Inspectors and toolmakers need to check the depth of blind holes, grooves and steps at the bench and at the machine, without carrying the work to a measuring room. They want a dial depth gauge: a flat sole that lies across the recess, a tip that moves to the bottom by itself, and hands that show whole millimetres and hundredths. The zero is set on a surface plate, without tools, several times a day. One hand presses the sole down with up to 50 N. The air carries dust, oil mist and drops of coolant, but the gauge is never immersed.

Customers also want to lift the measuring head out and use it in their indicator stands, with their own contact points.

The maker is a small precision-instrument workshop. It builds 3,000 gauges a year and can cut no gear teeth finer than module 0.3.

| Need | Target or limit |
|---|---|
| Depth range | 20 mm, read to 0.01 mm |
| Error over the range | 0.02 mm at most |
| Force on the work | 2 N at most; the tip follows by itself, pointing down or level |
| Recess | up to 60 mm wide; holes from 6 mm across, to full depth |
| Sole | flat within 0.005 mm, for years of sliding on steel |
| Hard push on the tip | 100 N, with no change in reading afterwards |
| Mounting in stands | 8 h6 stem |
| Contact points | M2.5 x 0.45 thread |
| Size in its case | within 150 x 90 x 30 mm |
| Mass | 270 g at most |
| Cost to make | aim of 80 euros |

---

**What a hundredth asks for**

The long hand has to turn once a millimetre, so that 100 divisions give 0.01 mm each. The short hand then turns once in 20 mm. An error of 0.02 mm over 20 turns leaves 0.1 % for the gearing, the rack's pitch and lost motion together. The force limit of 2 N covers springs, friction and the spindle's own weight. The 100 N push must never reach the gear teeth.

**A head that lifts out of its base**

One body for head and sole would save a joint, but the head could not go into a stand. So the head has a stem of 8 mm, and the base grips it between a half bore and a separate clamp. Two M3 screws pull the clamp in, and a 0.5 mm gap makes sure that they squeeze the stem.

Sliding the stem sets the zero only roughly, since nobody slides a stem by 0.01 mm by hand. For the fine zero the bezel turns, with the crystal and the outer scale.

The spindle runs behind the wheels, its axis 7 mm behind the main plate, so the hands can sit at the middle of the dial. The whole gauge is 25.2 mm deep, from the rear screw heads to the crystal.

**A millimetre a turn with coarse teeth**

The rack's pitch is 0.942 mm at module 0.3. A single stage needs a very large wheel: even with ten teeth on both pinions it has 94, and its rim reaches 30 mm from the dial's centre, against a case bore of 20 mm radius. It also gives 1.0026 mm a turn, which is 0.05 mm over the range. Pinions with more teeth can come closer, but their wheel is larger still.

Two stages fit. The rack turns a pinion of 13, and stages of 49 : 20 and 50 : 10 follow: 13 x 0.9425 x 20/49 x 10/50 = 1.0002 mm a turn, or 0.004 mm over 20 mm. Both wheels are about 15 mm across. The middle arbor turns once in 5 mm, so a further 12 : 48 gives the short hand its 20 mm. That pair has the same 9 mm centre distance as the 50 : 10 pair, so the short hand's pipe can turn round the long hand's shaft.

The last mesh has 0.06 mm of tooth play on a pitch circle 9.42 mm round, or 0.6 of a division. A second 50-tooth wheel on the centre pinion therefore winds a hairspring, which keeps the same flanks in contact in both directions.

**Guiding, driving and stopping the spindle**

The spindle is 3.97 mm across, with a 2.97 mm tail. It slides in a 6 mm land at the stem's lower end and in a bush at the top of the case. The slim tail leaves room for a thread on the bush, which carries a closed cap over the moving end. A pin on the spindle runs in a slotted guide and keeps the rack facing its pinion.

The return spring has 23 coils of 0.25 mm wire, at about 0.041 N/mm. It is stretched 5.2 mm at rest and 24.7 mm with the tip flush, so it pulls with 0.2 to 1.0 N. The hairspring adds 0.08 to 0.24 N at the rack, and the spindle with its point weighs about 0.1 N.

Outward travel ends on a rubber buffer, with brass 1.8 mm behind its face. Inward travel ends when the contact point's shoulder meets the stem, 0.9 mm past flush, so a hard push bypasses the teeth. A separate sprung rack would also protect them from a sudden knock, but it adds a ground piece and its fits. The cost aim decides for a rack cut straight into the spindle.

**Where the grams go**

The base is tool steel, because the sole has to be hard. It weighs about 104 g. The case is aluminium: its 9 cm³ in brass would add about 50 g and break the mass limit. Plates, wheels, bush and bezel are brass, which cuts cleanly at these sizes. The spindle and the pinions with pivots are hardened stainless steel, and seven ruby jewels carry most of the pivots.

**Making 3,000 a year**

The base is investment cast, bored square to the sole, then hardened and ground there. The case is turned from tube. Its two guide seats are reamed in line, in the same jig as the dowel holes, because the spindle slides in both ends. Plates and bridges are cut from sheet, and all seats in each are reamed in one set-up, which holds the gear centres. Wheels have rim and bore turned in one holding before hobbing. The steel pinions are hobbed and hardened, and their pivots ground. Stem and spindle are ground after hardening. The crystal is moulded with an even wall. Dials are engraved 0.3 mm deep in 0.6 mm sheet.

Screws, dowels, jewels, tip ball, O-ring and the hairspring's taper pins are bought.

**Putting it together**

Stem and bush are pressed into the case, and the spindle gets its stop pin and guide pin. The movement is built and tried on its own plate. Its hairspring is wound two turns, and a peg through plate and rack wheel holds it. The movement goes in 6 degrees off its place and is turned into mesh with the rack; two dowels and three screws fix it.

Guide and return spring follow, and only then does the peg come out. Next come dial, scale ring and hands. The bezel goes on over its O-ring, held by three dog-point screws running in a groove. Back and cap close the head, the contact point is screwed in, and the stem is clamped in the base.

**Check against the brief**

- Range: met if the stem is clamped no more than 0.1 mm higher or 0.9 mm lower than drawn. The tip reaches 20.1 mm below the sole, only 0.1 mm to spare.
- Reading to 0.01 mm: missed so far. The divisions are there, but neither scale has figures, and the outer one has no marked zero. Both must be added before the gauge can be used.
- Zero without tools: not usable yet. The bezel turns by hand, but waits for that mark.
- Error: to be tested with gauge blocks. The gearing takes 0.004 mm; what hardening does to the rack's pitch is unknown. The rack pinion's eccentricity counts double in each turn and needs a limit.
- Force: met by sum, at about 1.3 N with the tip flush, plus an estimated 0.2 N of friction.
- Tip follows by itself: to be tested. Level and fully out, only 0.28 N drives it, against an estimated 0.08 N of friction in that position.
- Recess: met. The 75 mm sole leaves 7.5 mm at each side of a 60 mm gap, and nothing that enters the hole is over 5 mm across.
- Sole: flatness to be tested after grinding. A plain 11 x 11.5 mm bar over 60 mm bends less than 0.001 mm under 50 N. The sole's hardness must be set, and years of wear tested on steel.
- 100 N push: to be tested. The shoulder sees at most 25 MPa (100 N on 4.05 mm²), and 500 N in each clamp screw holds the stem against 200 N at a friction of 0.1. The ball bears on a narrow line in its socket and may settle at the first hard push, so it must be seated with more than 100 N when it is staked.
- Stem and thread: met, 8 h6 and M2.5 x 0.45.
- Size: met, 134.1 x 75 x 25.2 mm.
- Mass: met, 238 g.
- Cost: not costed, which must be done before release. The one-piece spindle and rack, the existing cutters and the sheet plates serve it.

Weak spots remain. A drop on the tip can harm the train; drop tests must show whether it needs the sprung rack. The O-ring is squeezed only 10 %, so a thin cord loosens the bezel: groove, bezel bore and cord need tolerances that keep the squeeze. The spindle's lower entry is sealed only by its close fit, so protection from dust, oil mist and coolant isn't shown: it needs a wiper there, with a drag well under the 0.2 N left to drive the tip, and a spray test. Coolant can also rust the bare O1 sole and stem, which need a hardenable stainless steel. The return spring's loops need a life test, and the first wave washers need their height checked for springback.

design.py (build123d, millimetres) builds the pieces and their assembly, and ends with product, the parts list, where each made piece names the folder of its shop programs. Its other words: bodies: what moves as one, the first standing still; joins: how the copies of a body hold; joints: a tree, each at 0 in the pose drawn; holds_by: the pair that keeps a setting, or hand, or load; stops: copies that meet at the end of a range; couples: gears, screws, belts and cables; springs: their two ends; order: each copy with the way it comes from, and how far; show: about six seconds of the product at work; yearly: how many are made in a year; spec: the ratings, loads, sizes and flows of such a product; turn: leaves its place by turning. Part 1 of 2:

FILE: design.py
"""Dial depth gauge, 0 to 20 mm, 0.01 mm a division. It lies on its back: dial toward +z, tip toward -y."""
from math import acos, atan2, cos, degrees, dist, pi, radians, sin, sqrt, tan

from build123d import *


# ---- Fits and fasteners
PRESS, FINE_PRESS = 0.04, 0.03  # interference in a reamed hole: of a seat or spigot; of an arbor or a jewel
PLAY, END_SHAKE = 0.03, 0.05  # running clearance, axial play at an arbor's shoulder
SCREW_D, SCREW_PITCH, SCREW_PILOT, SCREW_CLEAR = 2, 0.4, 1.6, 2.2  # M2 instrument screws, JCIS 10-70 type 2
SCREW_HEAD_D, SCREW_HEAD_H, SHORT_SCREW, LONG_SCREW = 3.5, 0.6, 4, 5

# ---- Along the spindle, from the dial centre
CAP_TOP, SOLE, TIP = 50.5, -63.5, -83.6  # with the tip flush, the bezel brings the zero under the long hand
STROKE, OVERRUN = 21, 1.8  # the tip goes 0.9 past flush; outward, the buffer gives so far before metal meets metal

# ---- Base and clamp
SOLE_L, BASE_T, ARM_H, NECK_W, BASE_H = 75, 11, 11.5, 21.5, 37
NECK_R, CORNER_R, EDGE_R = 10, 2.5, 0.8
BASE_BORE_DEPTH, POINT_PASSAGE = 20, 6
CLAMP_SCREW_D, CLAMP_SCREW_PITCH, CLAMP_SCREW_L = 3, 0.5, 10
CLAMP_SCREW_CLEAR, COUNTERBORE_D, COUNTERBORE_H = 3.4, 6, 2
CLAMP_SCREWS = [(-7, 32), (7, 32)]  # from the middle of the sole
CLAMP_H, CLAMP_T, CLAMP_GAP = 10, 7.5, 0.5

# ---- Case. Heights in the head count from the rear face of the main plate
CASE_D, CASE_BORE, CASE_REAR, CASE_EDGE, AXIS = 49, 40, -13.4, 0.3, -7
RIM_D, RIM_REAR, RIM_TOP, RECESS_D = 50.2, -1.2, 3.5, 47
TRACK_D, TRACK_Z, TRACK_W = 48.8, 0.4, 0.9  # groove in which the points of the bezel screws run
O_RING_CORD, O_RING_Z, O_GROOVE_D, O_GROOVE_W = 1, 2.2, 48.5, 1.3  # soft, greased, squeezed 10 %: the bezel turns at about 0.1 N m
SEAT_D, TAP_DEPTH, PILOT_DEPTH = 6, 4.8, 6
SPOT_D, SPOT_DEPTH = 8.2, 0.4  # spot faces under the shoulders of stem and bush
SPOT_Y = CASE_D / 2 - SPOT_DEPTH
DOWEL_L, DOWEL_TOP, DOWEL_DEPTH = 6, 3.3, 3.5  # the dowels stand proud of the plate, so that they can be drawn
LUG_D, LUG_H, LUG_BLEND = 6, 5.5, 3.5  # a lug of the case stands round each dowel
BACK_T, GASKET_OD, GASKET_ID, GASKET_T = 1, 41.6, 39.2, 1
GASKET_SEAT_D, GASKET_GAP = 41.8, 0.8  # inside the screws, so that the back bears on metal
BACK_Z = CASE_REAR - BACK_T
DATUM = SCREW_HEAD_H - BACK_Z  # above the floor

# ---- Stem, bush and cap
STEM_D, STEM_PRESS = 8, 0.025  # standard indicator stem, 8 h6; its spigot is s6 in the case's H7
GUIDE_BORE, BUSH_BORE, SEAT_L = 4, 3, SPOT_Y - CASE_BORE / 2
FREE_BORE, STEM_LAND = 4.2, 6  # the bores are relieved where they are pressed in or clamped
CAP_D, CAP_WALL_TOP, CAP_BORE, CAP_EDGE = 7, 0.8, 4.5, 0.6
FLANGE_H, CAP_THREAD_D, CAP_PITCH, CAP_THREAD_L, RELIEF_W, RELIEF_D = 1, 5, 0.5, 7.3, 1.3, 4.3
CAP_FOOT = SPOT_Y + FLANGE_H
CAP_L, CAP_TAP_DEPTH = CAP_TOP - CAP_FOOT, 8.2

# ---- Contact point and spindle
POINT_L, POINT_D, KNURL_D, KNURL_L, KNURL_TEETH, KNURL_DEPTH = 18.5, 4.7, 5, 5, 16, 0.2
NOSE_D, NOSE_L, BALL_D, BALL_OUT = 3.6, 2.8, 3.2, 0.8
SHANK_D, SHANK_PITCH, SHANK_L, SHANK_RELIEF_D = 2.5, 0.45, 5, 1.9  # standard contact point thread M2.5 x 0.45
SPINDLE_END, SPINDLE_L, SPINDLE_D = TIP + POINT_L, 93, GUIDE_BORE - PLAY
TAIL_D, TAIL_L = BUSH_BORE - PLAY, 26  # the spindle's slim upper end leaves room for the walls of bush and cap
SPINDLE_EDGE, SHANK_TAP_DEPTH, SHANK_PILOT_DEPTH = 0.2, 6, 7.5
STEM_L = -SPOT_Y - SPINDLE_END - STROKE  # the contact point's shoulder meets the stem's end at full stroke
PIN_D, GUIDE_PIN_L, GUIDE_PIN_Y, FLAT_X, FLAT_L = 2, 4.9, -5.5, -1.6, 5  # the guide pin is screwed down on a flat
HEX_AF, HEX_L, PIN_THREAD_L, PIN_RELIEF_D, PIN_RELIEF_W = 3, 1.7, 3.4, 1.5, 1.1
STOP_PIN_Y = CASE_BORE / 2 - PIN_D / 2 - STROKE - 0.3  # meets the case wall only while the contact point is off

# ---- Gear train, (teeth, profile shift, backlash): 13 x 0.3 x pi x 20/49 x 10/50 = 1.0002 mm a turn of the long hand
MODULE, PRESSURE_ANGLE = 0.3, 20
BACKLASH, PINION_BACKLASH = 0.05, 0.01  # off the teeth of wheels and rack; off the pinions
RACK_PINION, RACK_WHEEL, MIDDLE_PINION = (13, 0.3, PINION_BACKLASH), (49, 0, BACKLASH), (20, 0, PINION_BACKLASH)
WHEEL, CENTRE_PINION = (50, -0.4, BACKLASH), (10, 0.4, PINION_BACKLASH)
COUNTER_PINION, COUNTER_WHEEL = (12, 0.3, PINION_BACKLASH), (48, -0.3, BACKLASH)  # 5 x 4 = 20 : 1 between the hands
RACK_PITCH, RACK_LINE, RACK_GAPS = pi * MODULE, 1.7, range(-24, 5)  # in mesh for 3 mm beyond rest
WHEEL_T, WHEEL_BORE, WINDOW_D, WINDOW_R, WINDOWS = 1, 2, 3, 4, 5
RACK_ARBOR_R = 12
REAR_LEVEL, FRONT_LEVEL, COUNTER_LEVEL = -3, -1.6, 1.9

# ---- Plates and what stands on them
PLATE_D, PLATE_T, BRIDGE_T, BRIDGE_W = 46.6, 1.5, 1, 5.6
TRAIN_GAP, RACK_GAP = 3.4, 9.4  # from the plate to each bridge
PILLAR_D, SPIGOT_D, SPIGOT_L = 4.5, 3, 0.9
JEWEL_D, JEWEL_BORE = 2.5, 1
JEWEL_SEAT, PIVOT_D, COLLAR_D = JEWEL_D - FINE_PRESS, JEWEL_BORE - PLAY, 1.8
TAPER, TAPER_Z, TAPER_TOP, HUB_BORE = 1 / 50, 5.6, 7.3, 0.95  # the long hand's hub wedges on the centre pinion's tapered end
JOURNAL_D = JEWEL_SEAT - PLAY  # the middle pinion runs in the plate itself, and carries the counter pinion beyond it
GUIDE_X, GUIDE_T, GUIDE_WALL, GUIDE_FOOT, SLOT_W = -5.5, 4, 1.2, 6, PIN_D + 0.04
GUIDE_SCREWS = [(GUIDE_X, y) for y in (9, 14.5)]
SLOT_DEPTH, GUIDE_TAP_DEPTH, GUIDE_PILOT_DEPTH = 3.2, 3.2, 4.4
BUFFER_L, BUFFER_T = 4.5, 2
SPRING_OD, SPRING_WIRE, SPRING_COILS, SPRING_FREE, SPRING_Z = 3.7, 0.25, 23, 12.4, -11.3  # pulls with 0.2 to 1.1 N
ANCHOR, ANCHOR_D, NECK_D, NECK_L, HOOK_HEAD_D = (-5.6, -17.4), 3, 1.2, 0.7, 1.8
HAIR_T, HAIR_W, HAIR_Z, HAIR_R, HAIR_STEP, HAIR_ARCS = 0.05, 0.8, -1.1, 2.4, 0.18, 23
HAIR_BEND, HAIR_TANG, HAIR_TAIL, HAIR_ANGLE = 0.3, 3.4, 4.2, 300
BOSS_D, TANG_HOLE, HAIR_PIN_D, STUD_R, STUD_H = 3, 1, 1.04, 9.4, 2.5  # arbor and stud each have a cross hole in which an end is pinned
HAIR_PRELOAD = 720  # degrees wound at rest: 0.08 N at the rack, three times the train's drag, keeps the same flanks touching
SWING = 6  # degrees by which the whole movement is turned to bring its pinion into the rack

# ---- Dial and hands
DIAL_D, DIAL_T, DIAL_BORE, SCALE_D, SCALE_BORE, SCALE_Z = 47.6, 0.6, 2.6, 47.8, 29.6, 5
TICK_W, TICK_DEPTH = 0.15, 0.3
INNER_R, INNER_TICKS, INNER_TICK_L = 13.9, 20, 1.8
OUTER_R, OUTER_TICKS, OUTER_TICK_L, FIFTH_TICK_L = 22.5, 100, 1.9, 2.9
WASHER_OD, WASHER_ID, WASHER_T, WASHER_H = 47, 44, 0.4, 1.2
CREST_R = 4 * WASHER_T  # the washer's crests are bent tightly, so that spring bronze keeps them
HAND_T, HAND_BOSS_D, HAND_HOLE, HAND_TIP = 0.3, 4.3, 2.8, 0.25
LONG_HAND, SHORT_HAND = (22, 1.3), (13.8, 0.5)  # length, width at the root
LONG_HAND_Z, SHORT_HAND_Z, REST_READING = 6.2, 4.6, 0.06
HUB_D, HUB_HEAD, RIVET_D, RIVET_H = 3.5, 0.6, 3.2, 0.3
DOME_H, DOME_R = 1, 0.9  # head of the long hand's hub
PIPE_D, PIPE_BORE = 2, PIVOT_D + PLAY
PIPE_RELIEF_D, PIPE_RELIEF_L = 1.1, 1.6  # the pipe's bore is relieved where the short hand's hub squeezes it

# ---- Bezel and crystal
BEZEL_D, BEZEL_TEETH, BEZEL_KNURL, BEZEL_SKIRT_D = 53, 278, (2.6, 6.2), 52.7
BEZEL_LAND_D, BEZEL_STEP_D, BEZEL_FACE_D, BEZEL_STEP_Z, BEZEL_TOP, BEZEL_MOUTH = 52.4, 51.4, 50.4, 6.6, 8, 47.2
BEZEL_BORE, CRYSTAL_SEAT_D, CRYSTAL_SEAT_Z = RIM_D + 0.1, 48, 7.2
GRUB_D, GRUB_PITCH, GRUB_L, DOG_D, DOG_L = 1.6, 0.35, 2, 0.8, 0.6  # bezel screws, ISO 4028 M1.6 x 2
GRUB_ANGLES = (90, 210, 330)
CRYSTAL_D, CRYSTAL_BORE, CRYSTAL_WALL, CRYSTAL_RISE = 46.8, 45.4, 1.2, 2.2
CRYSTAL_PRESS = 0.2  # sprung into its seat, behind the bezel's lip
KEY_W, KEY_R, KEY_PLAY = 2, 23, 0.2  # lug of the crystal in the scale ring


def polar(radius, angle, about=(0, 0)):
    return about[0] + radius * cos(radians(angle)), about[1] + radius * sin(radians(angle))


def bearing(start, end):
    return degrees(atan2(end[1] - start[1], end[0] - start[0]))


def centres(a, b):
    return MODULE * (a[0] + b[0]) / 2


def tip_d(gear):
    return MODULE * (gear[0] + 2 + 2 * gear[1])


# ---- Places in the movement
CENTRE = (0, 0)
RACK_X = RACK_LINE + MODULE * (RACK_PINION[0] / 2 + RACK_PINION[1])
RACK_AT = (RACK_X, -sqrt(RACK_ARBOR_R**2 - RACK_X**2))
FIRST_MESH, SECOND_MESH = centres(RACK_WHEEL, MIDDLE_PINION), centres(WHEEL, CENTRE_PINION)
TRAIN_ANGLE = bearing(CENTRE, RACK_AT) - degrees(acos(
    (RACK_ARBOR_R**2 + SECOND_MESH**2 - FIRST_MESH**2) / (2 * RACK_ARBOR_R * SECOND_MESH)))
MIDDLE_AT, TAKE_UP_AT = polar(SECOND_MESH, TRAIN_ANGLE), polar(-SECOND_MESH, TRAIN_ANGLE)
PLATE_JEWELS, TRAIN_JEWELS = [RACK_AT, CENTRE, TAKE_UP_AT], [MIDDLE_AT, CENTRE, TAKE_UP_AT]
SHORT_PILLARS = [polar(16.8, angle) for angle in (180, 0)]
LONG_PILLARS = [polar(10.5, angle, RACK_AT) for angle in (15, 55)]
PLATE_SCREWS = [polar(21.6, angle) for angle in (60, 180, 300)]
DOWELS = [polar(CASE_BORE / 2, angle) for angle in (30, 210)]  # they fix the depth of the rack's mesh and centre the hands
DOWEL_SLOT_L, DOWEL_SLOT_W = 2.6, PIN_D + PLAY  # the plate takes the first in a hole, the second in a slot that points at the first
PEG_HOLE = polar(WINDOW_R, bearing(RACK_AT, MIDDLE_AT) + 2 * 360 / WINDOWS, RACK_AT)  # over a window of the rack wheel
BACK_SCREWS = [polar(22.4, angle) for angle in (45, 135, 225, 315)]
HAIR_RADII = [HAIR_R + k * HAIR_STEP for k in range(HAIR_ARCS)]
STUD = polar(-STUD_R, HAIR_ANGLE, TAKE_UP_AT)
SPRING_L = dist(ANCHOR, (0, STOP_PIN_Y)) + NECK_D + SPRING_WIRE  # its loops lie round the necks of both pins
BUFFER_Y = GUIDE_PIN_Y - PIN_D / 2
GUIDE_SLOT = (GUIDE_PIN_Y - OVERRUN, GUIDE_PIN_Y + STROKE + 0.5)  # centres of the slot's round ends
BUFFER_SLOT = (BUFFER_Y - BUFFER_L + SLOT_W / 2, GUIDE_SLOT[1])  # less deep, it runs on to hold the buffer

# ---- Stepped shafts: the rear end's height, then (diameter, up to height) for each step
WHEEL_SEAT = WHEEL_BORE + FINE_PRESS
TRAIN_PIVOT = [-TRAIN_GAP - BRIDGE_T, (PIVOT_D, END_SHAKE - TRAIN_GAP)]
RACK_ARBOR = [-RACK_GAP - BRIDGE_T, (PIVOT_D, END_SHAKE - RACK_GAP), (COLLAR_D, -8.6),
              (tip_d(RACK_PINION), FRONT_LEVEL), (WHEEL_SEAT, -END_SHAKE), (PIVOT_D, BRIDGE_T)]
MIDDLE_ARBOR = [*TRAIN_PIVOT, (WHEEL_SEAT, REAR_LEVEL + WHEEL_T), (tip_d(MIDDLE_PINION), -0.4),
                (BOSS_D, -END_SHAKE), (JOURNAL_D, COUNTER_LEVEL), (WHEEL_SEAT, COUNTER_LEVEL + WHEEL_T)]
CENTRE_ARBOR = [*TRAIN_PIVOT, (COLLAR_D, REAR_LEVEL - 0.1), (tip_d(CENTRE_PINION), -1.8),
                (COLLAR_D, -END_SHAKE), (PIVOT_D, TAPER_TOP)]
TAKE_UP_ARBOR = [*TRAIN_PIVOT, (WHEEL_SEAT, REAR_LEVEL + WHEEL_T), (BOSS_D, -0.2),
                 (COLLAR_D, -END_SHAKE), (PIVOT_D, BRIDGE_T)]
COUNTER_STEPS = [PLATE_T + END_SHAKE, (HUB_D, COUNTER_LEVEL), (tip_d(COUNTER_WHEEL), COUNTER_LEVEL + WHEEL_T),
                 (HUB_D, RIM_TOP - 0.2), (PIPE_D + PRESS, SHORT_HAND_Z + HAND_T + HUB_HEAD)]
SHORT_PILLAR = [-TRAIN_GAP - SPIGOT_L, (SPIGOT_D - PLAY, -TRAIN_GAP), (PILLAR_D, 0), (SPIGOT_D + PRESS, RIM_TOP)]
LONG_PILLAR = [-RACK_GAP - SPIGOT_L, (SPIGOT_D - PLAY, -RACK_GAP), (PILLAR_D, 0), (SPIGOT_D + PRESS, PLATE_T)]
HOOK_NECK = [-1.1, (HOOK_HEAD_D, -NECK_L / 2), (NECK_D, NECK_L / 2)]  # from the spring's axis
STOP_PIN = [*HOOK_NECK, (PIN_D + PRESS / 2, AXIS - SPRING_Z + 1.7)]
ANCHOR_PIN = [*HOOK_NECK, (PIN_D + PRESS, 2), (ANCHOR_D, -SPRING_Z), (PIN_D + PRESS, PLATE_T - SPRING_Z)]
GUIDE_PIN = [-GUIDE_PIN_L, (PIN_D, -HEX_L), (HEX_AF + 0.5, 0), (PIN_RELIEF_D, PIN_RELIEF_W), (SCREW_D, PIN_THREAD_L)]
STUD_PIN = [-STUD_H, (BOSS_D, 0), (PIN_D + PRESS, PLATE_T)]
HUB = [-RIVET_H, (RIVET_D, 0), (HAND_HOLE, HAND_T), (HUB_D, HAND_T + HUB_HEAD)]  # riveted over under the hand
LONG_HUB = [*HUB[:-1], (HUB_D, HAND_T + DOME_H)]
STEM = [-STEM_L, (STEM_D, 0), (SEAT_D + STEM_PRESS, SEAT_L)]
BUSH = [-SEAT_L, (SEAT_D + PRESS, 0), (CAP_D, FLANGE_H), (RELIEF_D, FLANGE_H + RELIEF_W),
        (CAP_THREAD_D, FLANGE_H + CAP_THREAD_L)]

UP, DOWN = (Align.CENTER, Align.CENTER, Align.MIN), (Align.CENTER, Align.CENTER, Align.MAX)


# ---------------------------------------------------------------- Shared features
def step_outline(steps, bore=0):
    """Half section (radius, height) of a stepped shaft, from its rear end to its front; both ends are chamfered."""
    heights = [steps[0], *[top for _, top in steps[1:]]]
    points = [(d / 2, z) for (d, top), start in zip(steps[1:], heights) for z in (start, top)]
    (r0, z0), (r1, z1) = points[0], points[-1]
    c0, c1 = [0.1 if r - bore / 2 < 0.8 else 0.25 for r in (r0, r1)]
    return [(bore / 2, z0), (r0 - c0, z0), (r0, z0 + c0), *points[1:-1], (r1, z1 - c1), (r1 - c1, z1), (bore / 2, z1)]


def turned(outline):
    """A half section, revolved about z."""
    with BuildPart() as body:
        with BuildSketch(Plane.XZ):
            Polygon(*outline, align=None)
        revolve(axis=Axis.Z)
    return body.part


def drilled(d, depth, thread_d=0, thread_depth=0):
    """What a drill takes out below z = 0, with its point and, if it is tapped, the thread."""
    mouth = [(thread_d / 2, 0), (thread_d / 2, -thread_depth), (d / 2, -thread_depth)] if thread_d else [(d / 2, 0)]
    return turned([(0, 0), *mouth, (d / 2, -depth), (0, -depth - d / 2 / tan(radians(59)))])


def gear_sketch(gear):
    """Involute teeth, the first on +x."""
    teeth, shift, backlash = gear
    alpha = radians(PRESSURE_ANGLE)
    base, tip = MODULE * teeth / 2 * cos(alpha), tip_d(gear) / 2
    root = tip - 2.25 * MODULE

    def half(radius):
        roll = acos(min(1, base / radius))
        return degrees((pi / 2 + 2 * shift * tan(alpha) - backlash / MODULE) / teeth + tan(alpha) - alpha - tan(roll) + roll)

    with BuildSketch() as sketch:
        with BuildLine():
            for angle in (360 * k / teeth for k in range(teeth)):
                for side in (-1, 1):
                    ThreePointArc(*[polar(r, angle + side * half(r)) for r in (root, (root + tip) / 2, tip)])
                CenterArc(CENTRE, tip, angle - half(tip), 2 * half(tip))
                CenterArc(CENTRE, root, angle + half(root), 360 / teeth - 2 * half(root))
        make_face()
    return sketch.sketch


def toothed_step(steps, gear):
    """The heights between which a stepped shaft carries its teeth."""
    heights = [z for r, z in step_outline(steps) if r == tip_d(gear) / 2]
    return min(heights), max(heights)


def pinion(steps, gear, bore=0):
    rear, front = toothed_step(steps, gear)
    with BuildPart() as part:
        add(turned(step_outline(steps, bore)))
        with BuildSketch(Plane.XY.offset(rear)):
            Circle(tip_d(gear))
            add(gear_sketch(gear), mode=Mode.SUBTRACT)
        extrude(amount=front - rear, mode=Mode.SUBTRACT)
    return part.part


def wheel(gear):
    with BuildPart() as part:
        with BuildSketch():
            add(gear_sketch(gear))
            Circle(WHEEL_BORE / 2, mode=Mode.SUBTRACT)
            with PolarLocations(WINDOW_R, WINDOWS):
                Circle(WINDOW_D / 2, mode=Mode.SUBTRACT)
        extrude(amount=WHEEL_T)
    return part.part


def serration(d, teeth):
    """The section of a knurl."""
    with BuildSketch() as sketch:
        Polygon(*[polar(d / 2 - KNURL_DEPTH * (k % 2), 180 * k / teeth) for k in range(2 * teeth)], align=None)
    return sketch.sketch


# ---------------------------------------------------------------- Base
def base_blank(sole_stock=0):
    """The T as cast. Origin: middle of the sole; the neck points to +y."""
    with BuildPart() as blank:
        with BuildSketch() as tee:
            with Locations((0, -sole_stock)):
                Rectangle(SOLE_L, ARM_H + sole_stock, align=(Align.CENTER, Align.MIN))
            Rectangle(NECK_W, BASE_H, align=(Align.CENTER, Align.MIN))
            fillet(tee.vertices().filter_by(lambda v: abs(v.Y - ARM_H) < 0.1 and abs(v.X) < NECK_W), NECK_R)
            fillet(tee.vertices().filter_by(lambda v: v.Y > BASE_H - 0.1 or v.Y > 0 and abs(v.X) > SOLE_L / 2 - 0.1), CORNER_R)
        extrude(amount=BASE_T / 2, both=True)
        rims = blank.faces().filter_by(Axis.Z).edges()
        fillet(rims.filter_by(lambda edge: edge.center().Y > 0.1), EDGE_R)
    return blank.part


def make_base():
    with BuildPart() as base:
        add(base_blank())
        with Locations(Location((0, BASE_H, 0), (-90, 0, 0))):
            add(drilled(STEM_D, BASE_BORE_DEPTH), mode=Mode.SUBTRACT)  # 8 H7 for the stem
            Hole(POINT_PASSAGE / 2)
        with Locations((0, BASE_H - CLAMP_H, 0)):  # step for the clamp
            Box(SOLE_L, BASE_H, BASE_T, align=(Align.CENTER, Align.MIN, Align.MAX), mode=Mode.SUBTRACT)
        with Locations(*[(x, y, BASE_T / 2) for x, y in CLAMP_SCREWS]):
            CounterBoreHole(CLAMP_SCREW_CLEAR / 2, COUNTERBORE_D / 2, COUNTERBORE_H)
    return base.part


def make_clamp():
    # Origin: on the stem's axis, between the screws. It draws the stem into the half bore of the neck
    with BuildPart() as clamp:
        with BuildSketch(Plane.XY.offset(-CLAMP_GAP)):
            RectangleRounded(NECK_W, CLAMP_H - CLAMP_GAP, CORNER_R)
        extrude(amount=-CLAMP_T)
        Cylinder(STEM_D / 2, CLAMP_H, rotation=(90, 0, 0), mode=Mode.SUBTRACT)
        with Locations(*[(x, 0) for x, _ in CLAMP_SCREWS]):
            Hole(CLAMP_SCREW_D / 2)
    return clamp.part


# ---------------------------------------------------------------- Housing
CASE_WALL = [(CASE_D / 2 - CASE_EDGE, CASE_REAR), (CASE_D / 2, CASE_REAR + CASE_EDGE), (CASE_D / 2, RIM_REAR)]
CASE_STEP = [(GASKET_SEAT_D / 2, CASE_REAR), (GASKET_SEAT_D / 2, CASE_REAR + GASKET_GAP), (CASE_BORE / 2, CASE_REAR + GASKET_GAP)]
RIM_LEAD_IN = [(RIM_D / 2 - CASE_EDGE, RIM_TOP), (RIM_D / 2, RIM_TOP - CASE_EDGE)]


def case_opening(stock=0):
    """The bore behind the main plate, less the two lugs."""
    with BuildSketch() as opening:
        Circle(CASE_BORE / 2 - stock)
        with Locations(*DOWELS):
            Circle(LUG_D / 2 + stock, mode=Mode.SUBTRACT)
        fillet(opening.vertices(), LUG_BLEND - stock)
    return opening.sketch

def make_case():
    with BuildPart() as case:
        with BuildSketch(Plane.XZ):
            Polygon(*CASE_STEP[::-1], *CASE_WALL, (RIM_D / 2, RIM_REAR), *RIM_LEAD_IN[::-1],
                    (RECESS_D / 2, RIM_TOP), (RECESS_D / 2, 0), (CASE_BORE / 2, 0), align=None)
            for d, z, width in (TRACK_D, TRACK_Z, TRACK_W), (O_GROOVE_D, O_RING_Z, O_GROOVE_W):
                with Locations((d / 2, z)):
                    Rectangle(1, width, align=(Align.MIN, Align.CENTER), mode=Mode.SUBTRACT)
        revolve(axis=Axis.Z)
        with BuildSketch():
            Circle(RECESS_D / 2)
            add(case_opening(), mode=Mode.SUBTRACT)
        extrude(amount=-LUG_H)
        with Locations(*[Location((0, side * CASE_D / 2, AXIS), (-side * 90, 0, 0)) for side in (-1, 1)]):
            CounterBoreHole(SEAT_D / 2, SPOT_D / 2, SPOT_DEPTH, CASE_D / 2)
        with Locations(*DOWELS):
            add(drilled(PIN_D, DOWEL_DEPTH), mode=Mode.SUBTRACT)
        with Locations(*PLATE_SCREWS, *[Location((x, y, CASE_REAR), (180, 0, 0)) for x, y in BACK_SCREWS]):
            add(drilled(SCREW_PILOT, PILOT_DEPTH, SCREW_D, TAP_DEPTH), mode=Mode.SUBTRACT)
    return case.part


def make_stem():
    with BuildPart() as stem:
        add(turned(step_outline(STEM, GUIDE_BORE)))
        with Locations((0, 0, SEAT_L)):
            add(drilled(FREE_BORE, SEAT_L + STEM_L - STEM_LAND), mode=Mode.SUBTRACT)
    return stem.part


def make_upper_bush():
    with BuildPart() as bush:
        add(turned(step_outline(BUSH, BUSH_BORE)))
        with Locations(Location((0, 0, -SEAT_L), (180, 0, 0))):
            add(drilled(FREE_BORE, SEAT_L), mode=Mode.SUBTRACT)
    return bush.part


def make_cap():
    with BuildPart() as cap:
        Cylinder(CAP_D / 2, CAP_L, align=UP)
        fillet(cap.edges().sort_by(Axis.Z)[-1], CAP_EDGE)
        Cylinder(CAP_BORE / 2, CAP_L - CAP_WALL_TOP, align=UP, mode=Mode.SUBTRACT)  # room for the spindle
        Cylinder(CAP_THREAD_D / 2, CAP_TAP_DEPTH, align=UP, mode=Mode.SUBTRACT)
    return cap.part


def make_back():
    with BuildPart() as back:
        Cylinder(CASE_D / 2, BACK_T, align=UP)
        with Locations(*BACK_SCREWS):
            Hole(SCREW_CLEAR / 2)
    return back.part


def make_gasket():
    with BuildPart() as gasket:
        Cylinder(GASKET_OD / 2, GASKET_T, align=UP)
        Hole(GASKET_ID / 2)
    return gasket.part


# ---------------------------------------------------------------- Spindle
def make_spindle():
    """Stands on its lower end; the rack faces +x."""
    root, depth = RACK_LINE - 1.25 * MODULE, 2.5 * MODULE
    floor = RACK_PITCH / 4 + BACKLASH / 2 - 1.25 * MODULE * tan(radians(PRESSURE_ANGLE))
    mouth = floor + depth * tan(radians(PRESSURE_ANGLE))
    with BuildPart() as spindle:
        Cylinder(SPINDLE_D / 2, SPINDLE_L - TAIL_L, align=UP)
        Cylinder(TAIL_D / 2, SPINDLE_L, align=UP)
        chamfer([face.outer_wire().edge() for face in spindle.faces().filter_by(Axis.Z)], SPINDLE_EDGE)
        with BuildSketch(Plane.XZ):
            with Locations(*[(root, RACK_AT[1] - SPINDLE_END + k * RACK_PITCH) for k in RACK_GAPS]):
                Polygon((0, -floor), (depth, -mouth), (depth, mouth), (0, floor), align=None)
        extrude(amount=SPINDLE_D, both=True, mode=Mode.SUBTRACT)
        with Locations(Location((FLAT_X, 0, GUIDE_PIN_Y - SPINDLE_END), (0, -90, 0))):
            Box(FLAT_L, SPINDLE_D, 1, align=UP, mode=Mode.SUBTRACT)
            Hole(SCREW_D / 2)
        with Locations(Location((0, 0, STOP_PIN_Y - SPINDLE_END), (90, 0, 0))):
            Hole(PIN_D / 2)
        add(drilled(SHANK_D - SHANK_PITCH, SHANK_PILOT_DEPTH, SHANK_D, SHANK_TAP_DEPTH), rotation=(180, 0, 0), mode=Mode.SUBTRACT)
    return spindle.part


POINT_MOUTH = BALL_OUT - POINT_L
POINT_BODY = [(0, POINT_MOUTH), (NOSE_D / 2, POINT_MOUTH), (POINT_D / 2, POINT_MOUTH + NOSE_L), (POINT_D / 2, -KNURL_L)]
POINT_SHANK = [-1, (SHANK_RELIEF_D, RELIEF_W), (SHANK_D, SHANK_L)]
BALL_Z = BALL_D / 2 - POINT_L
SOCKET_DEPTH = BALL_D / 2 / sin(radians(59)) - BALL_D / 2 / tan(radians(59))  # from the ball's centre to the drill's lip


def make_contact_point():
    """Origin: the shoulder that bears on the spindle."""
    twist = degrees(KNURL_L * tan(radians(30)) / (KNURL_D / 2))
    with BuildPart() as point:
        add(turned([*POINT_BODY, (0, -KNURL_L)]))
        with Locations((0, 0, -KNURL_L)):
            left, right = [Solid.extrude_linear_with_rotation(serration(KNURL_D, KNURL_TEETH).face(), (0, 0, 0), (0, 0, KNURL_L), hand * twist)
                           for hand in (-1, 1)]
            add(left & right.rotate(Axis.Z, 90 / KNURL_TEETH))  # diamond knurl
        add(turned(step_outline(POINT_SHANK)))
        with Locations(Location((0, 0, BALL_Z), (180, 0, 0))):  # socket, its lip closed over the ball
            add(drilled(BALL_D, SOCKET_DEPTH), mode=Mode.SUBTRACT)
            Sphere(BALL_D / 2, arc_size1=0, align=(Align.CENTER, Align.CENTER, Align.MIN), mode=Mode.SUBTRACT)
    return point.part


def make_guide_pin():
    # Origin: the shoulder that bears on the spindle; a spanner reaches its hexagon through the open back
    with BuildPart() as pin:
        add(turned(step_outline(GUIDE_PIN)))
        with BuildSketch():
            Circle(HEX_AF)
            RegularPolygon(HEX_AF / 2, 6, major_radius=False, mode=Mode.SUBTRACT)
        extrude(amount=-HEX_L, mode=Mode.SUBTRACT)
    return pin.part


def make_stop_pin():
    return turned(step_outline(STOP_PIN))


def make_spring_anchor():
    return turned(step_outline(ANCHOR_PIN))


def make_return_spring():
    # It drives the spindle out
    with BuildPart() as spring:
        Cylinder(SPRING_OD / 2, SPRING_L, align=UP)
        Hole(SPRING_OD / 2 - SPRING_WIRE)
    return spring.part


def make_guide(foot_stock=0):
    # Its slot keeps the spindle from turning; the end of the slot's deep part is the hard stop behind the buffer
    reach = SLOT_W / 2 + GUIDE_WALL
    low, high = BUFFER_SLOT[0] - reach, BUFFER_SLOT[1] + reach
    with BuildPart() as guide:
        with BuildSketch(Plane.YZ) as side:
            Polygon((low, AXIS - reach), (high, AXIS - reach), (high, foot_stock), (GUIDE_FOOT, foot_stock),
                    (GUIDE_FOOT, AXIS + reach), (low, AXIS + reach), align=None)
            fillet(side.vertices().filter_by(lambda v: v.Y < -1), 2)
        extrude(amount=GUIDE_T / 2, both=True)
        for (start, end), depth in (BUFFER_SLOT, BUFFER_T), (GUIDE_SLOT, SLOT_DEPTH):
            with BuildSketch(Plane.YZ.offset(GUIDE_T / 2)):
                with Locations(((start + end) / 2, AXIS)):
                    SlotCenterToCenter(end - start, SLOT_W)
            extrude(amount=-depth, mode=Mode.SUBTRACT)
        with Locations(*[(0, y) for _, y in GUIDE_SCREWS]):
            add(drilled(SCREW_PILOT, GUIDE_PILOT_DEPTH, SCREW_D, GUIDE_TAP_DEPTH), mode=Mode.SUBTRACT)
    return guide.part


def make_buffer():
    # Ends the outward stroke, and spares the teeth when the spindle is let go. Origin: the face that the pin meets
    with BuildPart() as buffer:
        with BuildSketch():
            SlotOverall(2 * BUFFER_L, SLOT_W, rotation=90)
            Rectangle(SLOT_W, BUFFER_L, align=(Align.CENTER, Align.MIN), mode=Mode.SUBTRACT)
        extrude(amount=BUFFER_T)
    return buffer.part


# ---------------------------------------------------------------- Movement
PLATE_SEATS = {JEWEL_SEAT: [*PLATE_JEWELS, MIDDLE_AT], SPIGOT_D: SHORT_PILLARS + LONG_PILLARS, PIN_D: [ANCHOR, STUD, DOWELS[0]]}
TRAIN_BRIDGE_SEATS = {JEWEL_SEAT: TRAIN_JEWELS, SPIGOT_D: SHORT_PILLARS}
RACK_BRIDGE_SEATS = {JEWEL_SEAT: [RACK_AT], SPIGOT_D: LONG_PILLARS}


def seated_plate(outline, thickness, seats):
    with BuildPart() as plate:
        extrude(outline, thickness, dir=(0, 0, 1))
        for d, places in seats.items():
            with Locations(*places):
                Hole(d / 2)
    return plate.part


def dowel_slot():
    with BuildSketch() as slot:
        with Locations(DOWELS[1]):
            SlotOverall(DOWEL_SLOT_L, DOWEL_SLOT_W, rotation=bearing(*DOWELS))
    return slot.sketch


def make_main_plate():
    with BuildSketch() as outline:
        Circle(PLATE_D / 2)
        for place in PLATE_SCREWS:
            SlotCenterPoint(polar(PLATE_D / 2, bearing(CENTRE, place)), place, SCREW_CLEAR, mode=Mode.SUBTRACT)
        with Locations(*GUIDE_SCREWS, PEG_HOLE):
            Circle(SCREW_CLEAR / 2, mode=Mode.SUBTRACT)
        add(dowel_slot(), mode=Mode.SUBTRACT)
    return seated_plate(outline.sketch, PLATE_T, PLATE_SEATS)


def make_train_bridge():
    with BuildSketch() as outline:
        with BuildLine() as path:
            Polyline(SHORT_PILLARS[0], MIDDLE_AT, TAKE_UP_AT, SHORT_PILLARS[1])
        make_face(path.wire().offset_2d(BRIDGE_W / 2).edges())
    return seated_plate(outline.sketch, BRIDGE_T, TRAIN_BRIDGE_SEATS)


def make_rack_bridge():
    with BuildSketch() as outline:
        Polygon(RACK_AT, *LONG_PILLARS, align=None)
        offset(amount=BRIDGE_W / 2)
    return seated_plate(outline.sketch, BRIDGE_T, RACK_BRIDGE_SEATS)


def make_short_pillar():
    """Tapped right through: it carries the train bridge behind and the dial in front."""
    return turned(step_outline(SHORT_PILLAR, SCREW_D))


def make_long_pillar():
    with BuildPart() as pillar:
        add(turned([(0, LONG_PILLAR[0]), *step_outline(LONG_PILLAR, SCREW_D)[1:-1], (0, PLATE_T)]))
        with Locations(Location((0, 0, LONG_PILLAR[0]), (180, 0, 0))):
            add(drilled(SCREW_PILOT, PILOT_DEPTH, SCREW_D, TAP_DEPTH), mode=Mode.SUBTRACT)
    return pillar.part


def make_rack_pinion():
    return pinion(RACK_ARBOR, RACK_PINION)


def make_middle_pinion():
    return pinion(MIDDLE_ARBOR, MIDDLE_PINION)


def taper_r(z):
    """Radius of the long hand's seat at a height."""
    return (PIVOT_D - TAPER * (z - TAPER_Z)) / 2


def make_centre_pinion():
    with BuildPart() as part:
        add(pinion(CENTRE_ARBOR, CENTRE_PINION))
        with BuildSketch(Plane.XZ):
            Polygon(*[(taper_r(z), z) for z in (TAPER_Z, TAPER_TOP)], (PIVOT_D, TAPER_TOP), (PIVOT_D, TAPER_Z), align=None)
        revolve(axis=Axis.Z, mode=Mode.SUBTRACT)
    return part.part


def hairspring_post(steps):
    with BuildPart() as post:
        add(turned(step_outline(steps)))
        with Locations(Location((0, 0, HAIR_Z), (0, 90, 0))):
            Hole(TANG_HOLE / 2)
    return post.part


def make_take_up_arbor():
    return hairspring_post(TAKE_UP_ARBOR)


def make_rack_wheel():
    return wheel(RACK_WHEEL)


def make_train_wheel():
    return wheel(WHEEL)


def make_counter_pinion():
    with BuildPart() as part:
        extrude(gear_sketch(COUNTER_PINION), WHEEL_T)
        Hole(WHEEL_BORE / 2)
    return part.part


def make_counter_wheel():
    with BuildPart() as part:
        add(pinion(COUNTER_STEPS, COUNTER_WHEEL, PIPE_BORE))
        with Locations((0, 0, COUNTER_STEPS[-1][1])):
            add(drilled(PIPE_RELIEF_D, PIPE_RELIEF_L), mode=Mode.SUBTRACT)
    return part.part


def make_hairspring_stud():
    return hairspring_post(STUD_PIN)


def make_hairspring():
    """A tang in the arbor, a spiral of half turns, and a tail in the stud; a pin wedges each against the side of its hole."""
    with BuildPart() as spring:
        with BuildSketch():
            with BuildLine(mode=Mode.PRIVATE) as path:
                end = Line((HAIR_R - HAIR_BEND - HAIR_TANG, HAIR_BEND), (HAIR_R - HAIR_BEND, HAIR_BEND))
                for radius, angle in (HAIR_BEND, -90), *[(radius, -180) for radius in HAIR_RADII], (HAIR_BEND, 90):
                    end = JernArc(end @ 1, end % 1, radius, angle)
                PolarLine(end @ 1, HAIR_TAIL, 180)
            make_face(path.wire().offset_2d(HAIR_T / 2).edges())
        extrude(amount=HAIR_W / 2, both=True)
    return spring.part


# ---------------------------------------------------------------- Display
def make_inner_dial():
    with BuildPart() as dial:
        Cylinder(DIAL_D / 2, DIAL_T, align=UP)
        Hole(DIAL_BORE / 2)
        with Locations(*SHORT_PILLARS):
            Hole(SCREW_CLEAR / 2)
        with BuildSketch(Plane.XY.offset(DIAL_T)):
            Circle(INNER_R + TICK_W / 2)
            Circle(INNER_R - TICK_W / 2, mode=Mode.SUBTRACT)
            for width, count in (TICK_W, INNER_TICKS), (2 * TICK_W, INNER_TICKS // 5):
                with PolarLocations(INNER_R - INNER_TICK_L / 2, count):
                    Rectangle(INNER_TICK_L, width)
        extrude(amount=-TICK_DEPTH, mode=Mode.SUBTRACT)
    return dial.part


def make_scale_ring():
    with BuildPart() as ring:
        with BuildSketch():
            Circle(SCALE_D / 2)
            Circle(SCALE_BORE / 2, mode=Mode.SUBTRACT)
            with Locations((0, KEY_PLAY - KEY_R)):  # notch for the crystal's lug
                Rectangle(KEY_W + KEY_PLAY, 2, align=(Align.CENTER, Align.MAX), mode=Mode.SUBTRACT)
        extrude(amount=DIAL_T)
        with BuildSketch(Plane.XY.offset(DIAL_T)):
            for length, count in (OUTER_TICK_L, OUTER_TICKS), (FIFTH_TICK_L, OUTER_TICKS // 5):
                with PolarLocations(OUTER_R - length / 2, count):
                    Rectangle(length, TICK_W)
        extrude(amount=-TICK_DEPTH, mode=Mode.SUBTRACT)
    return ring.part


def wave_sheet(low, high, overbend=0):
    """What lies between two heights above the wave washer's underside; overbend deepens the waves."""
    crests = [(k * WASHER_OD / 4, (WASHER_H - WASHER_T + overbend) * (1 - k % 2) - overbend / 2) for k in range(-3, 4)]
    with BuildPart() as sheet:
        with BuildSketch(Plane.XZ):
            with BuildLine():
                under, over = [FilletPolyline(*[(x, z + lift) for x, z in crests], radius=CREST_R) for lift in (low, high)]
                Line(under @ 0, over @ 0)
                Line(under @ 1, over @ 1)
            make_face()
        extrude(amount=0.75 * WASHER_OD, both=True)
    return sheet.part


def make_wave_washer():
    # Four waves, 0.3 higher than their room between dial and scale ring: they press with 4 N
    with BuildPart() as washer:
        add(wave_sheet(0, WASHER_T))
        Cylinder(WASHER_OD / 2, 3 * WASHER_H, mode=Mode.INTERSECT)
        Hole(WASHER_ID / 2)
    return washer.part

def hand(length, root):
    with BuildPart() as part:
        with BuildSketch():
            Circle(HAND_BOSS_D / 2)
            Polygon((-root / 2, 0), (root / 2, 0), (HAND_TIP / 2, length), (-HAND_TIP / 2, length), align=None)
            Circle(HAND_HOLE / 2, mode=Mode.SUBTRACT)
        extrude(amount=HAND_T)
    return part.part


def make_long_hand():
    return hand(*LONG_HAND)


def make_short_hand():
    return hand(*SHORT_HAND)


def domed_hub(steps):
    with BuildPart() as hub:
        top = steps[-1][1]
        add(turned([*step_outline(steps, HUB_BORE)[:-3], (HUB_D / 2, top), (HUB_BORE / 2, top)]))
        fillet(hub.edges().group_by(Axis.Z)[-1].sort_by(SortBy.LENGTH)[-1], DOME_R)
    return hub.part


def make_long_hub():
    return domed_hub(LONG_HUB)


def make_short_hub():
    return turned(step_outline(HUB, PIPE_D))


BEZEL_INSIDE = [(BEZEL_BORE / 2 + 0.3, RIM_REAR), (BEZEL_BORE / 2, RIM_REAR + 0.5), (BEZEL_BORE / 2, RIM_TOP + END_SHAKE),
                (CRYSTAL_SEAT_D / 2 + 0.2, RIM_TOP + END_SHAKE), (CRYSTAL_SEAT_D / 2, RIM_TOP + 0.6),
                (CRYSTAL_SEAT_D / 2, CRYSTAL_SEAT_Z), (BEZEL_MOUTH / 2, CRYSTAL_SEAT_Z), (BEZEL_MOUTH / 2, BEZEL_TOP)]
BEZEL_FRONT = [(BEZEL_FACE_D / 2, BEZEL_TOP), (BEZEL_STEP_D / 2, BEZEL_STEP_Z), (BEZEL_LAND_D / 2, BEZEL_KNURL[1])]


def radial(radius, angle):
    """A place at the height of the bezel screws, its z pointing outward."""
    return Location((*polar(radius, angle), TRACK_Z), (0, 0, angle)) * Rot(0, 90, 0)


def make_bezel():
    rear, front = BEZEL_KNURL
    with BuildPart() as bezel:
        with BuildSketch(Plane.XZ):
            Polygon(*BEZEL_INSIDE, *BEZEL_FRONT, (BEZEL_LAND_D / 2, rear), (BEZEL_SKIRT_D / 2, rear),
                    (BEZEL_SKIRT_D / 2, RIM_REAR), align=None)
        revolve(axis=Axis.Z)
        with BuildSketch(Plane.XY.offset(rear)):
            add(serration(BEZEL_D, BEZEL_TEETH))
            Circle(BEZEL_STEP_D / 2, mode=Mode.SUBTRACT)
        extrude(amount=front - rear)
        with Locations(*[radial(BEZEL_SKIRT_D / 2, angle) for angle in GRUB_ANGLES]):
            Hole(GRUB_D / 2, GRUB_L)
    return bezel.part


CRYSTAL_Z = SCALE_Z + DIAL_T


def make_crystal():
    """Origin: the foot of its skirt, which bears on the scale ring."""
    skirt, shoulder, edge = (CRYSTAL_SEAT_D + CRYSTAL_PRESS) / 2, CRYSTAL_SEAT_Z - CRYSTAL_Z, BEZEL_TOP - CRYSTAL_Z
    eave = edge - CRYSTAL_WALL + 0.1
    with BuildPart() as crystal:
        with BuildSketch(Plane.XZ):
            with BuildLine():
                rim = Polyline((CRYSTAL_BORE / 2, eave), (CRYSTAL_BORE / 2, 0), (skirt, 0), (skirt, shoulder),
                               (CRYSTAL_D / 2, shoulder), (CRYSTAL_D / 2, edge))
                crown = Line((0, edge + CRYSTAL_RISE - CRYSTAL_WALL), (0, edge + CRYSTAL_RISE))
                for end in (0, 1):
                    TangentArc(crown @ end, rim @ end, tangent=(1, 0))
            make_face()
        revolve(axis=Axis.Z)
        hollows = (CRYSTAL_BORE / 2, eave), (CRYSTAL_D / 2, shoulder)
        fillet([e for e in crystal.edges().filter_by(GeomType.CIRCLE)
                if any(dist((e.radius, e.arc_center.Z), corner) < 0.01 for corner in hollows)], 0.35)
        with Locations((0, -KEY_R)):
            Box(KEY_W, 0.9, DIAL_T - 0.1, align=(Align.CENTER, Align.MAX, Align.MAX))
    return crystal.part


# ---------------------------------------------------------------- Bought parts
def make_clamp_screw():
    with BuildPart() as screw:
        Cylinder(5.5 / 2, 3, align=UP)
        chamfer(screw.edges().sort_by(Axis.Z)[-1], 0.25)
        Cylinder(CLAMP_SCREW_D / 2, CLAMP_SCREW_L, align=DOWN)
        with BuildSketch(Plane.XY.offset(3)):
            RegularPolygon(2.5 / 2, 6, major_radius=False)
        extrude(amount=-1.65, mode=Mode.SUBTRACT)
    return screw.part


def instrument_screw(length):
    with BuildPart() as screw:
        Cylinder(SCREW_HEAD_D / 2, SCREW_HEAD_H, align=UP)
        fillet(screw.edges().sort_by(Axis.Z)[-1], 0.3)
        Cylinder(SCREW_D / 2, length, align=DOWN)
        with BuildSketch(Plane.XY.offset(SCREW_HEAD_H)):
            Rectangle(1.9, 0.4)
            Rectangle(0.4, 1.9)
        extrude(amount=-0.45, mode=Mode.SUBTRACT)
    return screw.part


def make_bezel_screw():
    """Origin: the root of its dog point."""
    with BuildPart() as screw:
        Cylinder(GRUB_D / 2, GRUB_L - DOG_L, align=UP)
        chamfer(screw.edges().filter_by(GeomType.CIRCLE), 0.15)
        Cylinder(DOG_D / 2, DOG_L, align=DOWN)
        with BuildSketch(Plane.XY.offset(GRUB_L - DOG_L)):
            RegularPolygon(0.7 / 2, 6, major_radius=False)
        extrude(amount=-0.7, mode=Mode.SUBTRACT)
    return screw.part


def make_dowel():
    with BuildPart() as dowel:
        Cylinder(PIN_D / 2, DOWEL_L, align=UP)
        chamfer(dowel.edges().filter_by(GeomType.CIRCLE), 0.2)
    return dowel.part


def make_hairspring_pin():
    # Driven in along +x until it wedges, its flat on the strip
    with BuildPart() as pin:
        Cone(HAIR_PIN_D / 2, (HAIR_PIN_D - TAPER * BOSS_D) / 2, BOSS_D, rotation=(0, 90, 0))
        split(bisect_by=Plane.XZ.offset(HAIR_T / 2 - HAIR_BEND))
    return pin.part


def make_jewel():
    with BuildPart() as jewel:
        Cylinder(JEWEL_D / 2, BRIDGE_T, align=UP)
        Hole(JEWEL_BORE / 2)
    return jewel.part


def make_tip_ball():
    with BuildPart() as ball:
        Sphere(BALL_D / 2)
    return ball.part


def make_o_ring():
    with BuildPart() as ring:
        Torus((O_GROOVE_D + O_RING_CORD) / 2, O_RING_CORD / 2)
    return ring.part


# ---------------------------------------------------------------- Assembly
def at(place, z, turn=0, flip=False):
    """A place in the head, its height counted from the main plate."""
    return Location((*place, DATUM + z), (180 * flip, 0, turn))


def on_axis(y):
    """A place on the spindle's axis, with the piece's z along it."""
    return Location((0, y, DATUM + AXIS), (-90, 0, 0))


def xyz(place, z):
    return [*place, DATUM + z]


FIRST_ANGLE = bearing(RACK_AT, MIDDLE_AT)
SPRING_WAY = bearing(ANCHOR, (0, STOP_PIN_Y))
SPRING_ENDS = [xyz(polar(length - (NECK_D + SPRING_WIRE) / 2, SPRING_WAY, ANCHOR), SPRING_Z) for length in (0, SPRING_L)]

if __name__ == "__main__":
    short_screw, long_screw = instrument_screw(SHORT_SCREW), instrument_screw(LONG_SCREW)
    jewel, train_wheel, clamp_screw = make_jewel(), make_train_wheel(), make_clamp_screw()
    short_pillar, long_pillar = make_short_pillar(), make_long_pillar()
    bezel_screw, dowel, hairspring_pin = make_bezel_screw(), make_dowel(), make_hairspring_pin()
    assembly = Compound(children=[
        at((0, SOLE), AXIS) * make_base(),  # Base-1
        at((0, SOLE + CLAMP_SCREWS[0][1]), AXIS) * make_clamp(),  # Clamp-1
        *[at((x, SOLE + y), AXIS + BASE_T / 2 - COUNTERBORE_H) * clamp_screw for x, y in CLAMP_SCREWS],  # Clamp screw
        at(CENTRE, 0) * make_case(),  # Case-1
        on_axis(-SPOT_Y) * make_stem(),  # Stem-1
        on_axis(SPOT_Y) * make_upper_bush(),  # Upper bush-1
        on_axis(CAP_FOOT) * make_cap(),  # Cap-1
        at(CENTRE, CASE_REAR + (GASKET_GAP - GASKET_T) / 2) * make_gasket(),  # Gasket-1
        at(CENTRE, BACK_Z) * make_back(),  # Back-1
        *[at(place, BACK_Z, flip=True) * long_screw for place in BACK_SCREWS],  # Case screw
        *[at(place, PLATE_T) * long_screw for place in PLATE_SCREWS],  # Case screw
        on_axis(SPINDLE_END) * make_spindle(),  # Spindle-1
        on_axis(SPINDLE_END) * make_contact_point(),  # Contact point-1
        on_axis(SPINDLE_END + BALL_Z) * make_tip_ball(),  # Tip ball-1
        at((FLAT_X, GUIDE_PIN_Y), AXIS) * Rot(0, 90, 0) * make_guide_pin(),  # Guide pin-1
        at((0, STOP_PIN_Y), SPRING_Z) * make_stop_pin(),  # Stop pin-1
        at(ANCHOR, SPRING_Z) * make_spring_anchor(),  # Spring anchor-1
        Location(SPRING_ENDS[0], (0, 0, SPRING_WAY)) * Rot(0, 90, 0) * Rot(0, 0, 90) * make_return_spring(),  # Return spring-1
        at((GUIDE_X, 0), 0) * make_guide(),  # Guide-1
        at((GUIDE_X + GUIDE_T / 2 - BUFFER_T, BUFFER_Y), AXIS) * Rot(0, 90, 0) * make_buffer(),  # Buffer-1
        at(CENTRE, 0) * make_main_plate(),  # Main plate-1
        *[at(place, DOWEL_TOP - DOWEL_L) * dowel for place in DOWELS],  # Dowel
        at(CENTRE, -TRAIN_GAP - BRIDGE_T) * make_train_bridge(),  # Train bridge-1
        at(CENTRE, -RACK_GAP - BRIDGE_T) * make_rack_bridge(),  # Rack bridge-1
        *[at(place, 0) * short_pillar for place in SHORT_PILLARS],  # Short pillar
        *[at(place, 0) * long_pillar for place in LONG_PILLARS],  # Long pillar
        *[at(place, 0) * jewel for place in PLATE_JEWELS],  # Jewel
        *[at(place, -TRAIN_GAP - BRIDGE_T) * jewel for place in TRAIN_JEWELS],  # Jewel
        at(RACK_AT, -RACK_GAP - BRIDGE_T) * jewel,  # Jewel-7
        *[at(place, -TRAIN_GAP - BRIDGE_T, flip=True) * short_screw for place in SHORT_PILLARS],  # Movement screw
        *[at(place, -RACK_GAP - BRIDGE_T, flip=True) * short_screw for place in LONG_PILLARS],  # Movement screw
        *[at(place, PLATE_T) * short_screw for place in GUIDE_SCREWS],  # Movement screw
        *[at(place, RIM_TOP + DIAL_T) * short_screw for place in SHORT_PILLARS],  # Movement screw
        at(RACK_AT, 0, 180) * make_rack_pinion(),  # Rack pinion-1
        at(RACK_AT, FRONT_LEVEL, FIRST_ANGLE) * make_rack_wheel(),  # Rack wheel-1
        at(MIDDLE_AT, 0, FIRST_ANGLE + 180 / MIDDLE_PINION[0]) * make_middle_pinion(),  # Middle pinion-1
        *[at(place, REAR_LEVEL, TRAIN_ANGLE) * train_wheel for place in (MIDDLE_AT, TAKE_UP_AT)],  # Train wheel
        at(CENTRE, 0, TRAIN_ANGLE + 180 / CENTRE_PINION[0]) * make_centre_pinion(),  # Centre pinion-1
        at(TAKE_UP_AT, 0, HAIR_ANGLE) * make_take_up_arbor(),  # Take-up arbor-1
        at(TAKE_UP_AT, HAIR_Z, HAIR_ANGLE) * make_hairspring(),  # Hairspring-1
        at(STUD, 0, HAIR_ANGLE) * make_hairspring_stud(),  # Hairspring stud-1
        *[at(place, HAIR_Z, HAIR_ANGLE) * hairspring_pin for place in (TAKE_UP_AT, STUD)],  # Hairspring pin
        at(MIDDLE_AT, COUNTER_LEVEL, TRAIN_ANGLE) * make_counter_pinion(),  # Counter pinion-1
        at(CENTRE, 0, TRAIN_ANGLE + 180 / COUNTER_WHEEL[0]) * make_counter_wheel(),  # Counter wheel-1
        at(CENTRE, RIM_TOP) * make_inner_dial(),  # Inner dial-1
        at(CENTRE, (RIM_TOP + DIAL_T + SCALE_Z - WASHER_H) / 2) * make_wave_washer(),  # Wave washer-1
        at(CENTRE, SCALE_Z) * make_scale_ring(),  # Scale ring-1
        at(CENTRE, SHORT_HAND_Z, 360 * REST_READING / INNER_TICKS) * make_short_hand(),  # Short hand-1
        at(CENTRE, SHORT_HAND_Z) * make_short_hub(),  # Short hub-1
        at(CENTRE, LONG_HAND_Z, 360 * REST_READING) * make_long_hand(),  # Long hand-1
        at(CENTRE, LONG_HAND_Z) * make_long_hub(),  # Long hub-1
        at(CENTRE, 0) * make_bezel(),  # Bezel-1
        at(CENTRE, CRYSTAL_Z) * make_crystal(),  # Crystal-1
        *[at(CENTRE, 0) * radial(BEZEL_BORE / 2, angle) * bezel_screw for angle in GRUB_ANGLES],  # Bezel screw
        at(CENTRE, O_RING_Z) * make_o_ring(),  # O-ring-1
    ])


def made(name, material, finish, **more):
    return {name: {"folder": name.lower().replace(" ", "_").replace("-", "_"), "material": material, "finish": finish, **more}}


def instrument_screw_entry(length):
    return {"bought": f"JCIS 10-70 type 2 pan head instrument screw M2x{length}", "material": "stainless steel 304", "finish": "steel",
            "threads": [{"male": True, "d": SCREW_D, "pitch": SCREW_PITCH, "from": [0, 0, 0], "to": [0, 0, -length]}]}


def thread(male, d, pitch, start, end):
    return [{"male": male, "d": d, "pitch": pitch, "from": [0, 0, start], "to": [0, 0, end]}]


def copies(name, *numbers):
    return [f"{name}-{n}" for n in numbers]


def arbor_joint(name, place):
    return {"name": name, "type": "hinge", "on": "frame", "moves": name, "at": xyz(place, 0), "axis": [0, 0, 1]}


def mesh(follows, drive, follower, driver, between):
    return {"follows": follows, "drive": drive, "ratio": -driver[0] / follower[0], "between": between}


FRONT, REAR, TOP, BOTTOM = [0, 0, 1], [0, 0, -1], [0, 1, 0], [0, -1, 0]


def put(names, way=None):
    step = {"put": [names] if isinstance(names, str) else names}
    return {**step, "from": way, "travel": 30} if way else step


def group(name, *steps):
    return {"group": name, "steps": list(steps)}


product = {
    "name": "Dial depth gauge 0-20 mm",
    "yearly": 3000,
    "pieces": {
        **made("Base", "tool steel O1", "#2b2b2b paint"),  # the ground sole and the stem's bore stay bare
        **made("Clamp", "steel C45", "blackened steel"),
        **made("Case", "aluminium 6061-T6", "aluminium"),
        **made("Stem", "tool steel O1", "steel"),
        **made("Upper bush", "brass C360", "nickel", threads=thread(True, CAP_THREAD_D, CAP_PITCH, FLANGE_H + RELIEF_W, FLANGE_H + CAP_THREAD_L)),
        **made("Cap", "brass C360", "chrome", threads=thread(False, CAP_THREAD_D, CAP_PITCH, 0, CAP_TAP_DEPTH)),
        **made("Gasket", "rubber NBR", "black rubber"),
        **made("Back", "aluminium 5052-H32", "aluminium"),
        **made("Spindle", "stainless steel 420", "stainless steel", threads=[
            *thread(False, SHANK_D, SHANK_PITCH, 0, SHANK_TAP_DEPTH),
            {"male": False, "d": SCREW_D, "pitch": SCREW_PITCH,
             "from": [FLAT_X, 0, GUIDE_PIN_Y - SPINDLE_END], "to": [SPINDLE_D / 2, 0, GUIDE_PIN_Y - SPINDLE_END]}]),
        **made("Contact point", "stainless steel 304", "stainless steel", set=True, threads=thread(True, SHANK_D, SHANK_PITCH, RELIEF_W, SHANK_L)),
        **made("Stop pin", "stainless steel 303", "stainless steel"),
        **made("Spring anchor", "stainless steel 303", "stainless steel"),
        **made("Return spring", "spring steel", "steel"),
        **made("Guide", "brass C360", "brass"),
        **made("Buffer", "rubber NBR", "black rubber"),
        **made("Main plate", "brass C260", "brass"),
        **made("Train bridge", "brass C260", "brass"),
        **made("Rack bridge", "brass C260", "brass"),
        **made("Short pillar", "brass C360", "brass"),
        **made("Long pillar", "brass C360", "brass"),
